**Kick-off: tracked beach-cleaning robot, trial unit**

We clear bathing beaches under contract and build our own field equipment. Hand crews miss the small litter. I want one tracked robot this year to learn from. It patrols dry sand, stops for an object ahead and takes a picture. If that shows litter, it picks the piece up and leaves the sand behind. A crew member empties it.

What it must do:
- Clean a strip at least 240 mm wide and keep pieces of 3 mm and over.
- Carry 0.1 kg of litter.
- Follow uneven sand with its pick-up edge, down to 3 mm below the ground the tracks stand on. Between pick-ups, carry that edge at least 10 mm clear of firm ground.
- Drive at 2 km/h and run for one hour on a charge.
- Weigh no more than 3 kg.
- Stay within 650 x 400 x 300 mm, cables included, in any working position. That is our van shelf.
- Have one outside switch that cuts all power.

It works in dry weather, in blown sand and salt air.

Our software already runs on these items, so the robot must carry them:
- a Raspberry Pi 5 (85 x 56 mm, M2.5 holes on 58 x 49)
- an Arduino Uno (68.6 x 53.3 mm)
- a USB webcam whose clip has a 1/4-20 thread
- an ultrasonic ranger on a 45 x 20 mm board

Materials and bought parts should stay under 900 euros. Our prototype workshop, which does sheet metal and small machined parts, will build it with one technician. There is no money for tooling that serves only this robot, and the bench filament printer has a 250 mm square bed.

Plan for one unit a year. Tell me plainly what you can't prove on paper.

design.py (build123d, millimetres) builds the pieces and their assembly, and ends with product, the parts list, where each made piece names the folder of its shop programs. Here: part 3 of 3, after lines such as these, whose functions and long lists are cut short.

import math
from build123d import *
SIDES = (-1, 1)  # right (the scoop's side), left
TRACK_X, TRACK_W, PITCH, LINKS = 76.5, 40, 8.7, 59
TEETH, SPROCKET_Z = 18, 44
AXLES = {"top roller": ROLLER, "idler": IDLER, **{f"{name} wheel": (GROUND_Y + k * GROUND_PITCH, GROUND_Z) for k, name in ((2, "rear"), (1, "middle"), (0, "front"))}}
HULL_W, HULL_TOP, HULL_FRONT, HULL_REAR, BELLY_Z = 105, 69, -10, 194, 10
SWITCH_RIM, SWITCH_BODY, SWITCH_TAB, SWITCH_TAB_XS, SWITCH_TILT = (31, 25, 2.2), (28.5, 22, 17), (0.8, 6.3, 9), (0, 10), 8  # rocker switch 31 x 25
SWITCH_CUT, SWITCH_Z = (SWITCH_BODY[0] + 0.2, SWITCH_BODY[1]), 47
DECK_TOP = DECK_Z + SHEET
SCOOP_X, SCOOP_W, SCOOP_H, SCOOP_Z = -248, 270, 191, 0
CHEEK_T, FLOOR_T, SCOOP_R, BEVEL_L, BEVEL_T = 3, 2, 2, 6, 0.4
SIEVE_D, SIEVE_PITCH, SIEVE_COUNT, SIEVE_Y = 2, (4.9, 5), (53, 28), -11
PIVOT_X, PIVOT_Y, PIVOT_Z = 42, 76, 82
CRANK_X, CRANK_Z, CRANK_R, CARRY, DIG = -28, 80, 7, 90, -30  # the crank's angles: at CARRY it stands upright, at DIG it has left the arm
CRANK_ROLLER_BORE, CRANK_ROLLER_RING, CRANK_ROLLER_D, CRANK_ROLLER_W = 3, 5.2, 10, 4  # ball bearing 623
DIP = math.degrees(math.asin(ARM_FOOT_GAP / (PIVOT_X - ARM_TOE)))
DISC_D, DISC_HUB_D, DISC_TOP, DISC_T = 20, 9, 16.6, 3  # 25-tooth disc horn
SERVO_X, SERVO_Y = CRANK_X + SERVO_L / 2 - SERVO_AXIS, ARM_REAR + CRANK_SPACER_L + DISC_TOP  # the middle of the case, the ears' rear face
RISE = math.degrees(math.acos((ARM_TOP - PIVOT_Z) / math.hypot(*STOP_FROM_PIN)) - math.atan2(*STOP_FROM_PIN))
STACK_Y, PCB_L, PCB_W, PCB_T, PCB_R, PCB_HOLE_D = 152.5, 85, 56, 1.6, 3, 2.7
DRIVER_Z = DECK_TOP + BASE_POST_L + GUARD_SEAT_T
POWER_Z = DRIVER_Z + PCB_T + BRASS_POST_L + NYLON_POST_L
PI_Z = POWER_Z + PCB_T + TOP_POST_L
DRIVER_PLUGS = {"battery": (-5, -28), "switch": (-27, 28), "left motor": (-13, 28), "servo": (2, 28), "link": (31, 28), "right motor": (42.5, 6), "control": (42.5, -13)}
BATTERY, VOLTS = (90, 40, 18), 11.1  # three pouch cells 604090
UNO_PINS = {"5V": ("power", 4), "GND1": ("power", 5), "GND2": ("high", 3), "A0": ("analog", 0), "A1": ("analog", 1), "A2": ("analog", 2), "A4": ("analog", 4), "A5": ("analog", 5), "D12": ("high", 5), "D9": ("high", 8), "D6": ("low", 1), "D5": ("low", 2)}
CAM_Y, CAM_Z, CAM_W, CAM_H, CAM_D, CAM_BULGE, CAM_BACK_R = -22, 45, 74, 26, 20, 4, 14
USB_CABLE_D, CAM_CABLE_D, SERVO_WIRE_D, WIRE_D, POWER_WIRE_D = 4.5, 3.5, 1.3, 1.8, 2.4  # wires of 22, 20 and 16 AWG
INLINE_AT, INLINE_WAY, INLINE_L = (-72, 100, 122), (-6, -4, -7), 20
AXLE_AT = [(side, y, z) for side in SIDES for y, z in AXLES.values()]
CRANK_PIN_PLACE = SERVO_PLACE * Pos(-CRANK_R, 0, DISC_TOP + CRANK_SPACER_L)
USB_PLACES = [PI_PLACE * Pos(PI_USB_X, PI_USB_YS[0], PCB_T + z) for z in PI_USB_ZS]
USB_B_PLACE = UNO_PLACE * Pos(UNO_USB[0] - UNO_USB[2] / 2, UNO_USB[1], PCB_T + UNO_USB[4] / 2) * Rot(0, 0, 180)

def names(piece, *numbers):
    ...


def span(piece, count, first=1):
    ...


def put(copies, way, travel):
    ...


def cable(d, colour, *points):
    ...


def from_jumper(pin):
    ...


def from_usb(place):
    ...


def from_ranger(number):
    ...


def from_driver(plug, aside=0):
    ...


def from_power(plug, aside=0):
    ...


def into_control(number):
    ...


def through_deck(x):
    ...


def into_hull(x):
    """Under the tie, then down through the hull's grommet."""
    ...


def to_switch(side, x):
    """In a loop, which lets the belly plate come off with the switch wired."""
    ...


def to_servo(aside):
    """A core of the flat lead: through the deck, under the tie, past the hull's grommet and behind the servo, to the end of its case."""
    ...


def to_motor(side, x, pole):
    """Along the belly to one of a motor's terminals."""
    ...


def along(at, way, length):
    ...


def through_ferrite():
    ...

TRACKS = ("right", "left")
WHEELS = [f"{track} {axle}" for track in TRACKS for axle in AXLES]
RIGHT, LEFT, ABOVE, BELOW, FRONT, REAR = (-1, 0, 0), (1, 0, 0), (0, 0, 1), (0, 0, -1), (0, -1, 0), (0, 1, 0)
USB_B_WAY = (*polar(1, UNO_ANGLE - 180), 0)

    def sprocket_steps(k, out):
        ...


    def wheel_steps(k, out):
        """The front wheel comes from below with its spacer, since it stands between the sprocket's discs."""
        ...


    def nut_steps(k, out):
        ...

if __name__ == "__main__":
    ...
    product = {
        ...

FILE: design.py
        "joins": [
            *[[f"Clinch nut-{k}", "Hull-1" if k < 5 else "Pivot fork-1", "press"] for k in range(1, 7)],
            *[[f"Axle clinch nut-{k}", "Hull-1" if k < 9 else f"Nut plate-{(k - 7) // 2}", "press"] for k in range(1, 13)],
            *[[f"Bearing outer ring-{k}", f"Wheel-{k}", "stake"] for k in range(1, 11)],  # pressed in, then the wheel's rim is swaged over it
            *[[f"Pivot bush-{k}", "Lift arm-1", "press"] for k in (1, 2)],
            *[[f"Threaded insert-{k}", "Servo bracket-1" if k < 7 else "Lift arm-1", "press"] for k in range(1, 9)],  # knurled and melted in
            ["Main switch-1", "Belly plate-1", "snap"], ["Cable tie-1", "Hull-1", "tie"],
            *[[f"Shaft seal-{k}", "Hull-1", "glue"] for k in (1, 2)],
            ["Grommet-1", "Hull-1", "snap"], ["Grommet-2", "Upper deck-1", "snap"],  # folded into their holes
            ["Outer boom strip-1", "Inner boom strip-1", "glue"], ["Scoop-1", "Inner boom strip-1", "glue"], ["Scoop-1", "Outer boom strip-1", "glue"],  # epoxy in the lap and in the windows
            # Each tape holds by its own glue, and peels off.
            ["Lap tape-1", "Inner boom strip-1", "glue"], ["Lap tape-1", "Outer boom strip-1", "glue"], ["Hanger tape-1", "Scoop-1", "glue"], ["Hanger tape-1", "Name board-1", "glue"],
            *[[tape_, "Upper deck-1", "glue"] for tape_ in ("Deck tape-1", "Deck tape-2", "Uno tape-1", "Clip tape-1")],
            *[[tape_, "Battery-1", "glue"] for tape_ in span("Deck tape", 2)],
            ["Uno tape-1", "Uno board-1", "glue"], ["Clip tape-1", "Webcam clip-1", "glue"], ["Nose tape-1", "Webcam clip-1", "glue"], ["Nose tape-1", "Hull-1", "glue"],
            *[[tape_, other, "glue"] for tape_ in (*span("Ranger tape", 2), "Webcam tape-1") for other in ("Webcam body-1", "Ranger board-1")], ["Boom tape-1", "Outer boom strip-1", "glue"],
            ["Battery pad-1", "Upper deck-1", "glue"], ["Battery strap-1", "Battery-1", "tie"], ["Battery strap-1", "Upper deck-1", "tie"],
            # The plugs are held by their sockets' contact springs and pull out by hand
            *[[plug, "Uno headers-1", "press"] for plug in span("Jumper plug", len(UNO_PINS))], ["Ranger plug-1", "Ranger cans-1", "press"],
            ["Black USB shell-1", "Computer sockets-1", "press"], ["Blue USB shell-1", "Computer sockets-1", "press"], ["USB-B shell-1", "Uno socket-1", "press"],
        ],
        "joints": [
            *[{"name": f"{track} track", "type": "hinge", "on": "frame", "moves": f"{track} sprocket", "at": [side * TRACK_X, 0, SPROCKET_Z], "axis": LEFT} for side, track in zip(SIDES, TRACKS)],
            {"name": "scoop lift", "type": "hinge", "on": "frame", "moves": "crank", "at": [CRANK_X, SERVO_Y - DISC_TOP, CRANK_Z], "axis": FRONT, "range": [DIG, CARRY]},
            {"name": "crank roller", "type": "hinge", "on": "crank", "moves": "crank roller", "at": list((CRANK_PIN_PLACE * Pos(0, 0, CRANK_ROLLER_W / 2)).position), "axis": FRONT},
            {"name": "boom", "type": "hinge", "on": "frame", "moves": "scoop", "at": [PIVOT_X, PIVOT_Y, PIVOT_Z], "axis": REAR, "range": [-DIP, RISE]},
            *[{"name": name, "type": "hinge", "on": "frame", "moves": name, "at": [side * TRACK_X, y, z], "axis": LEFT} for name, (side, y, z) in zip(WHEELS, AXLE_AT)],
            {"name": "main switch", "type": "hinge", "on": "frame", "moves": "rocker", "at": [0, HULL_REAR + SWITCH_RIM[2] / 2, SWITCH_Z], "axis": BELOW, "range": [0, 2 * SWITCH_TILT],
             "holds_by": ["Switch rocker-1", "Main switch-1"]},
        ],
        "followers": [{"joint": "boom", "between": ["Lift arm-1", "Roller outer ring-1"], "toward": -1}],
        "stops": [{"joint": "boom", "at": -DIP, "between": ["Lift arm-1", "Hull-1"]}, {"joint": "boom", "at": RISE, "between": ["Lift arm-1", "Servo bracket-1"]}],
        "couples": [{"follows": f"{track} {axle}", "drive": f"{track} track", "between": [f"Wheel-{WHEELS.index(f'{track} {axle}') + 1}", f"{disc} sprocket disc-{k}"], "belt": f"Track chain-{k}"}
                    for k, track in enumerate(TRACKS, 1) for axle, disc in zip(AXLES, ("Inner", "Inner", "Outer", "Outer", "Outer"))],
        # The wheels run on the tracks and the tracks on the sand; both sprockets drive, and steer by their difference
        "rolls": {"along": FRONT, "wheels": [[WHEELS[k - 1], f"Wheel-{k}"] for k in (3, 5, 8, 10)], "driven_by": "right front wheel"},
        "drives": [
            *[{"joint": f"{track} track", "by": [f"Gearbox-{k}", f"Motor shaft-{k}"], "rated": 0.49, "peak": 1.18, "speed": 1280} for k, track in enumerate(TRACKS, 1)],  # 2 km/h, a little under the rated load
            {"joint": "scoop lift", "by": ["Servo case-1", "Servo output-1"], "rated": 0.66, "peak": 2, "speed": 375},
        ],
        "tools": [{"on": "Scoop-1", "at": [SCOOP_X, SIEVE_Y, SCOOP_Z + FLOOR_T], "payload_kg": 0.1}],
        "digs": ["Scoop-1"],
        # Rails: 11.1 V from the battery's XT30 through a 15 A fuse on the driver board, a second XT30 and the 16 A main switch, on 16 AWG; about 2.2 A running, 13.7 A with everything stalled;
        #   11.1 V, up to 3.2 A from the driver board to the power board, on a four-way lead with two contacts a pole;
        #   6.8 V, 3 A from the driver board to the servo; 5.1 V, 5 A from the power board to the computer; 5 V by USB to the webcam and the Uno, and from the Uno to the ranger.
        # Track motors: one MOSFET bridge each, by the two-pole leads; speed from D5 and D6, direction from A5 and A4. A shunt and comparator hold it to the 5.5 A of stall, also in a reversal.
        #   Each reports its current to A1 or A2, so that the Uno sees a jam; a resettable fuse (2 A hold, 4 A trip) cuts a motor that stays jammed.
        # Servo: pulses from D9 through the driver board and the flat three-wire lead. Ranger: trigger from A0, echo to D12.
        # Stop: the main switch cuts everything; a speed line that is low or off brakes its motor, whatever the direction. The power board stops under 9 V.
        "cables": [
            cable(USB_CABLE_D, "#6fa8e8", *from_usb(USB_PLACES[1]), (122, 144, 166), (151, 119, 165), (145, 84, 162), (104, 53, 152), (70, 33, 145), (42, 30, 143), (37, 52, 146), (57, 72, 150),
                  (86, 102, 152), (110, 120, 150), (124, 114, 141), (116, 103, 129), *from_usb(USB_B_PLACE)[::-1]),
            cable(CAM_CABLE_D, "black", *from_usb(USB_PLACES[0]), (104, 140, 150), (111, 108, 135), (107, 76, 124), *through_ferrite(), (90, 42, 86), (99, 56, 84), (94, 80, 92), (101, 112, 106),
                  (110, 126, 116), (138, 112, 112), (132, 88, 118), (100, 62, 134), (74, 34, 132), (40, 4, 144), (14, CAM_Y + 8, DECK_TOP + CAM_Z), (14, CAM_Y, DECK_TOP + CAM_Z)),
            cable(WIRE_D, "red", *from_jumper("5V"), (-16, 76, 154), (-29, 74, 165), (-32, 56, 161), (-26, 26, 162), (-10, 6, 169), *from_ranger(0)[::-1]),
            cable(WIRE_D, "#19a58c", *from_jumper("GND1"), (-3, 70, 152), (4, 40, 160), *from_ranger(3)[::-1]),
            cable(WIRE_D, "white", *from_jumper("A0"), (-10, 66, 151), (-2, 36, 159), *from_ranger(1)[::-1]),
            cable(WIRE_D, "yellow", *from_jumper("D12"), (20, 34, 160), (8, 10, 170), *from_ranger(2)[::-1]),
            cable(WIRE_D, "yellow", *from_jumper("A5"), (-14, 80, 149), (8, 88, 157), (27, 96, 161), (48, 92, 157), (74, 98, 138), (78, 118, 130), (62, 133, 141), *into_control(1)),
            cable(WIRE_D, "blue", *from_jumper("A4"), (-8, 85, 148), (17, 93, 157), (34, 100, 163), (58, 96, 155), (80, 100, 139), (82, 122, 130), (64, 144, 142), *into_control(6)),
            cable(WIRE_D, "red", *from_jumper("D5"), (14, 54, 160), (28, 72, 177), (48, 86, 180), (68, 104, 162), (68, 128, 147), *into_control(2)),
            cable(WIRE_D, "#19a58c", *from_jumper("D6"), (20, 38, 152), (46, 42, 154), (70, 38, 153), (86, 36, 141), (92, 62, 131), (90, 100, 134), (80, 138, 141), *into_control(5)),
            cable(WIRE_D, "orange", *from_jumper("D9"), (22, 62, 143), (42, 92, 134), (60, 120, 126), (64, 135, 134), *into_control(3)),
            cable(WIRE_D, "black", *from_jumper("GND2"), (36, 68, 141), (52, 96, 132), (70, 122, 124), (72, 146, 132), *into_control(7)),
            cable(WIRE_D, "black", *from_jumper("A1"), (-4, 92, 143), (24, 112, 130), (50, 119, 122), (60, 127, 130), *into_control(0)),
            cable(WIRE_D, "black", *from_jumper("A2"), (-7, 95, 142), (22, 115, 127), (52, 122, 119), (66, 137, 128), *into_control(4)),
            *[cable(POWER_WIRE_D, colour, *[(x, y, DECK_TOP + 14 + pole * POWER_WIRE_D / 2) for x, y in ((-BATTERY[0] / 2, 138), (-50, 137), (-55, 129), (-47, 120), (-30, 118))], (-15 + 2.5 * pole, 112 - pole, 133),
                    *from_driver("battery", 2.5 * pole)[::-1]) for colour, pole in (("black", -1), ("red", 1))],  # they leave the pack's end, and trail it as it slides in
            *[cable(POWER_WIRE_D, "red", *from_driver("switch", 2.5 * pole), *through_deck(1.3 * pole), *into_hull(1.3 * pole), *to_switch(pole, x)) for pole, x in zip(SIDES, SWITCH_TAB_XS)],
            *[cable(WIRE_D, colour, *from_driver("left motor", 2 * pole), *through_deck(4.6 + pole), *into_hull(4.6 + pole), *to_motor(1, 4 + 1.5 * pole, pole)) for colour, pole in (("black", -1), ("red", 1))],
            *[cable(WIRE_D, colour, *from_driver("right motor", 2 * pole), (58 + pole, 148, 148), (56 + pole, 122, 149), (38, 108 + pole, 144), (-1, 102 + pole, 137), (-30, 106 + pole, 139), (-56, 108 + pole, 136),
                    along(INLINE_AT, INLINE_WAY, INLINE_L)[0] + Vector(0, pole, 0), Vector(INLINE_AT) + Vector(0, pole, 0)) for colour, pole in (("black", -1), ("#19a5a5", 1))],
            *[cable(WIRE_D, colour, *[p + Vector(0, pole, 0) for p in (Vector(INLINE_AT), along(INLINE_AT, INLINE_WAY, INLINE_L)[1])], (-78, 95 + pole, 106), (-60, 99 + pole, 100), (-44 + pole, 126, 92),
                    (-28 + pole, 180, 88), (-14 + pole, 199, 85), *into_hull(pole - 4.6), *to_motor(-1, -4 + 1.5 * pole, pole)) for colour, pole in (("black", -1), ("red", 1))],
            *[cable(SERVO_WIRE_D, colour, *from_driver("servo", 2.5 * k), *to_servo(SERVO_WIRE_D * k)) for k, colour in enumerate(("brown", "red", "orange"), -1)],
            *[cable(SERVO_WIRE_D, colour, *from_driver("link", x), (DRIVER_PLUGS["link"][0] + x, STACK_Y + PCB_W / 2 + 11, (DRIVER_Z + POWER_Z) / 2 + 1), *from_power("link", x)[::-1])
              for colour, x in (("black", -3.75), ("red", -1.25), ("red", 1.25), ("black", 3.75))],
            *[cable(WIRE_D, colour, from_power("computer", y)[0], (-45, STACK_Y + 1 + y, POWER_Z - 2.5), (-46, STACK_Y + 10 + y, POWER_Z + 2), (-41, STACK_Y + 17 + y / 2, PI_Z - 2.5), (x - 2, STACK_Y + 19 + y / 2, PI_Z - 2.5),
                    (x, STACK_Y + 25.8, PI_Z - 0.8)) for colour, y, x in (("red", -2, -31.6), ("black", 2, -29))],  # soldered under header pins 4 and 6
        ],
        "order": [
            {"put": ["Hull-1"]}, put(span("Clinch nut", 2), REAR, 4), put(span("Clinch nut", 2, 3), FRONT, 4),
            put(["Grommet-1"], ABOVE, 8),

            {"group": "servo", "steps": [{"put": ["Servo case-1", "Servo output-1"]}, put(["Servo horn-1"], FRONT, 8), put(["Spline screw, thread lock-1"], FRONT, 8), put(["Crank spacer-1"], FRONT, 5),
                                         put(["Roller inner ring-1", "Roller outer ring-1"], FRONT, 5), put(["Crank shim-1"], FRONT, 5), put(["Crank screw, thread lock-1"], FRONT, 12)]},
            {"group": "bracket", "steps": [{"put": ["Servo bracket-1"]}, put(span("Threaded insert", 4), REAR, 8), put(span("Threaded insert", 2, 5), BELOW, 8),
                                           put(["@servo"], REAR, 25), put(span("Servo washer", 4), REAR, 30), put(span("Servo screw, thread lock", 4), REAR, 30)]},
            {"group": "arm", "steps": [{"put": ["Lift arm-1"]}, put(span("Threaded insert", 2, 7), ABOVE, 12), put(["Pivot bush-1"], FRONT, 8), put(["Pivot bush-2"], REAR, 8)]},
            {"group": "fork", "steps": [{"put": ["Pivot fork-1"]}, put(span("Clinch nut", 2, 5), ABOVE, 4), put(["@arm"], ABOVE, 20), put(["Pivot screw-1"], REAR, 52),
                                        put(["Pivot washer-1"], FRONT, 10), put(["Pivot lock nut-1"], FRONT, 10)]},
            put(["@bracket"], ABOVE, 10), put(span("Bracket screw, thread lock", 2), BELOW, 10),
            {"put": ["@fork"], "path": [[0, 0, 4], [0, -10, 0], [0, 0, 25]]}, put(span("Bracket screw, thread lock", 2, 3), BELOW, 10),
            put(span("Deck post", 4), ABOVE, 10), put(span("Deck screw, thread lock", 4), BELOW, 10),
            *[step for k, out in ((1, RIGHT), (2, LEFT)) for step in (
                *nut_steps(k, out), {"put": [f"Gearbox-{k}", f"Motor can-{k}", f"Motor shaft-{k}"], "path": [[-15 * out[0], 0, 0], [0, 0, -60]]}, put(span("Motor screw, thread lock", 4, 4 * k - 3), out, 10), put(names("Shaft seal", k), out, 15), *sprocket_steps(k, out),
                *[step for n in range(5 * k - 4, 5 * k + 1) for step in wheel_steps(n, out)], {"put": [f"Track chain-{k}"], "in_place": "wound"})],  # laid round open and closed with its last pin
            # The leads of motors and switch go up through the grommet before the belly is closed.
            {"group": "belly", "steps": [{"put": ["Belly plate-1"]}, put(["Main switch-1", "Switch rocker-1"], REAR, 30)]},
            put(["@belly"], BELOW, 60), put(span("Belly screw, thread lock", 2), FRONT, 10), put(span("Belly screw, thread lock", 2, 3), REAR, 10),
            put(["Inner boom strip-1"], RIGHT, 130), put(span("Boom washer", 2), ABOVE, 5), put(span("Boom screw, thread lock", 2), ABOVE, 12),
            {"group": "deck", "steps": [
                {"put": ["Upper deck-1"]}, put(["Grommet-2"], ABOVE, 8), put(["Battery pad-1"], ABOVE, 5), put(span("Base standoff", 4), ABOVE, 10), put(span("Stack screw, thread lock", 4), BELOW, 10),
                put(["Battery guard-1"], ABOVE, 10), put(["Driver board-1"], ABOVE, 10), put(span("Brass standoff", 4), ABOVE, 10), put(span("Nylon standoff", 4), ABOVE, 10),
                put(["Power board-1"], ABOVE, 10), put(span("Top standoff", 4), ABOVE, 10),
                put(["Computer board-1", "Computer chips-1", "Computer connectors-1", "Computer sockets-1", "Computer pins-1"], ABOVE, 10), put(span("Computer screw, thread lock", 4), ABOVE, 8),
                put(span("Uno screw", 3), BELOW, 12), put(span("Uno spacer", 3), ABOVE, 10), put(["Uno board-1", "Uno headers-1", "Uno socket-1"], ABOVE, 10), put(span("Uno nut, thread lock", 3), ABOVE, 14),
                put(["Webcam clip-1", "Webcam body-1", "Webcam trim-1", "Webcam face-1", "Webcam lens-1"], ABOVE, 10), put(["Tripod screw-1"], BELOW, 10)]},
            put(["@deck"], ABOVE, 20), put(span("Deck screw, thread lock", 4, 5), ABOVE, 10), {"put": ["Cable tie-1"], "in_place": "tied"},
            put(["Battery-1"], RIGHT, 95), {"put": ["Battery strap-1"], "in_place": "threaded"},
            put(["Ranger board-1", "Ranger cans-1", "Ranger mesh-1"], ABOVE, 10), put(span("Ranger tape", 2), REAR, 5), put(["Webcam tape-1"], FRONT, 25),
            put(["Deck tape-1"], RIGHT, 35), put(["Deck tape-2"], LEFT, 35), put(["Uno tape-1"], ABOVE, 10), {"put": ["Clip tape-1"], "in_place": "threaded"}, put(["Nose tape-1"], FRONT, 80),
            put(["Scoop-1"], RIGHT, 80), put(["Outer boom strip-1"], RIGHT, 260), {"put": ["Lap tape-1"], "in_place": "wound"}, put(["Boom tape-1"], ABOVE, 10),
            put(["Hanger tape-1"], REAR, 20), put(["Name board-1"], FRONT, 20),
            *[put([plug], ABOVE, 10) for plug in span("Jumper plug", len(UNO_PINS))], put(["Ranger plug-1"], REAR, 10),
            put(["Black USB shell-1", "Black USB plug-1"], LEFT, 12), put(["Blue USB shell-1", "Blue USB plug-1"], LEFT, 12), put(["USB-B shell-1", "USB-B plug-1"], USB_B_WAY, 12),
            put(["Ferrite sleeve-1"], LEFT, 20), put(["Inline connector-1"], ABOVE, 20),  # these come on their cables
        ],
        "show": [
            {"move": {"main switch": 2 * SWITCH_TILT}, "seconds": 0.2},
            {"move": {"scoop lift": CARRY}, "seconds": 0.6},
            {"move": {"right track": 270, "left track": 270}, "seconds": 1.2},
            {"move": {"scoop lift": DIG}, "seconds": 0.8},
            {"move": {"right track": 720, "left track": 720}, "seconds": 1.6},
            {"move": {"scoop lift": CARRY}, "seconds": 1},
            {"move": {"right track": 900, "left track": 900}, "seconds": 1},
        ],
        "spec": {"grams": 2300, "volts": VOLTS, "watts": 24, "run_hours": 1, "use": "outdoor", "mates": [["Webcam clip-1", "1/4-20"]]},  # the mass is an estimate
    }
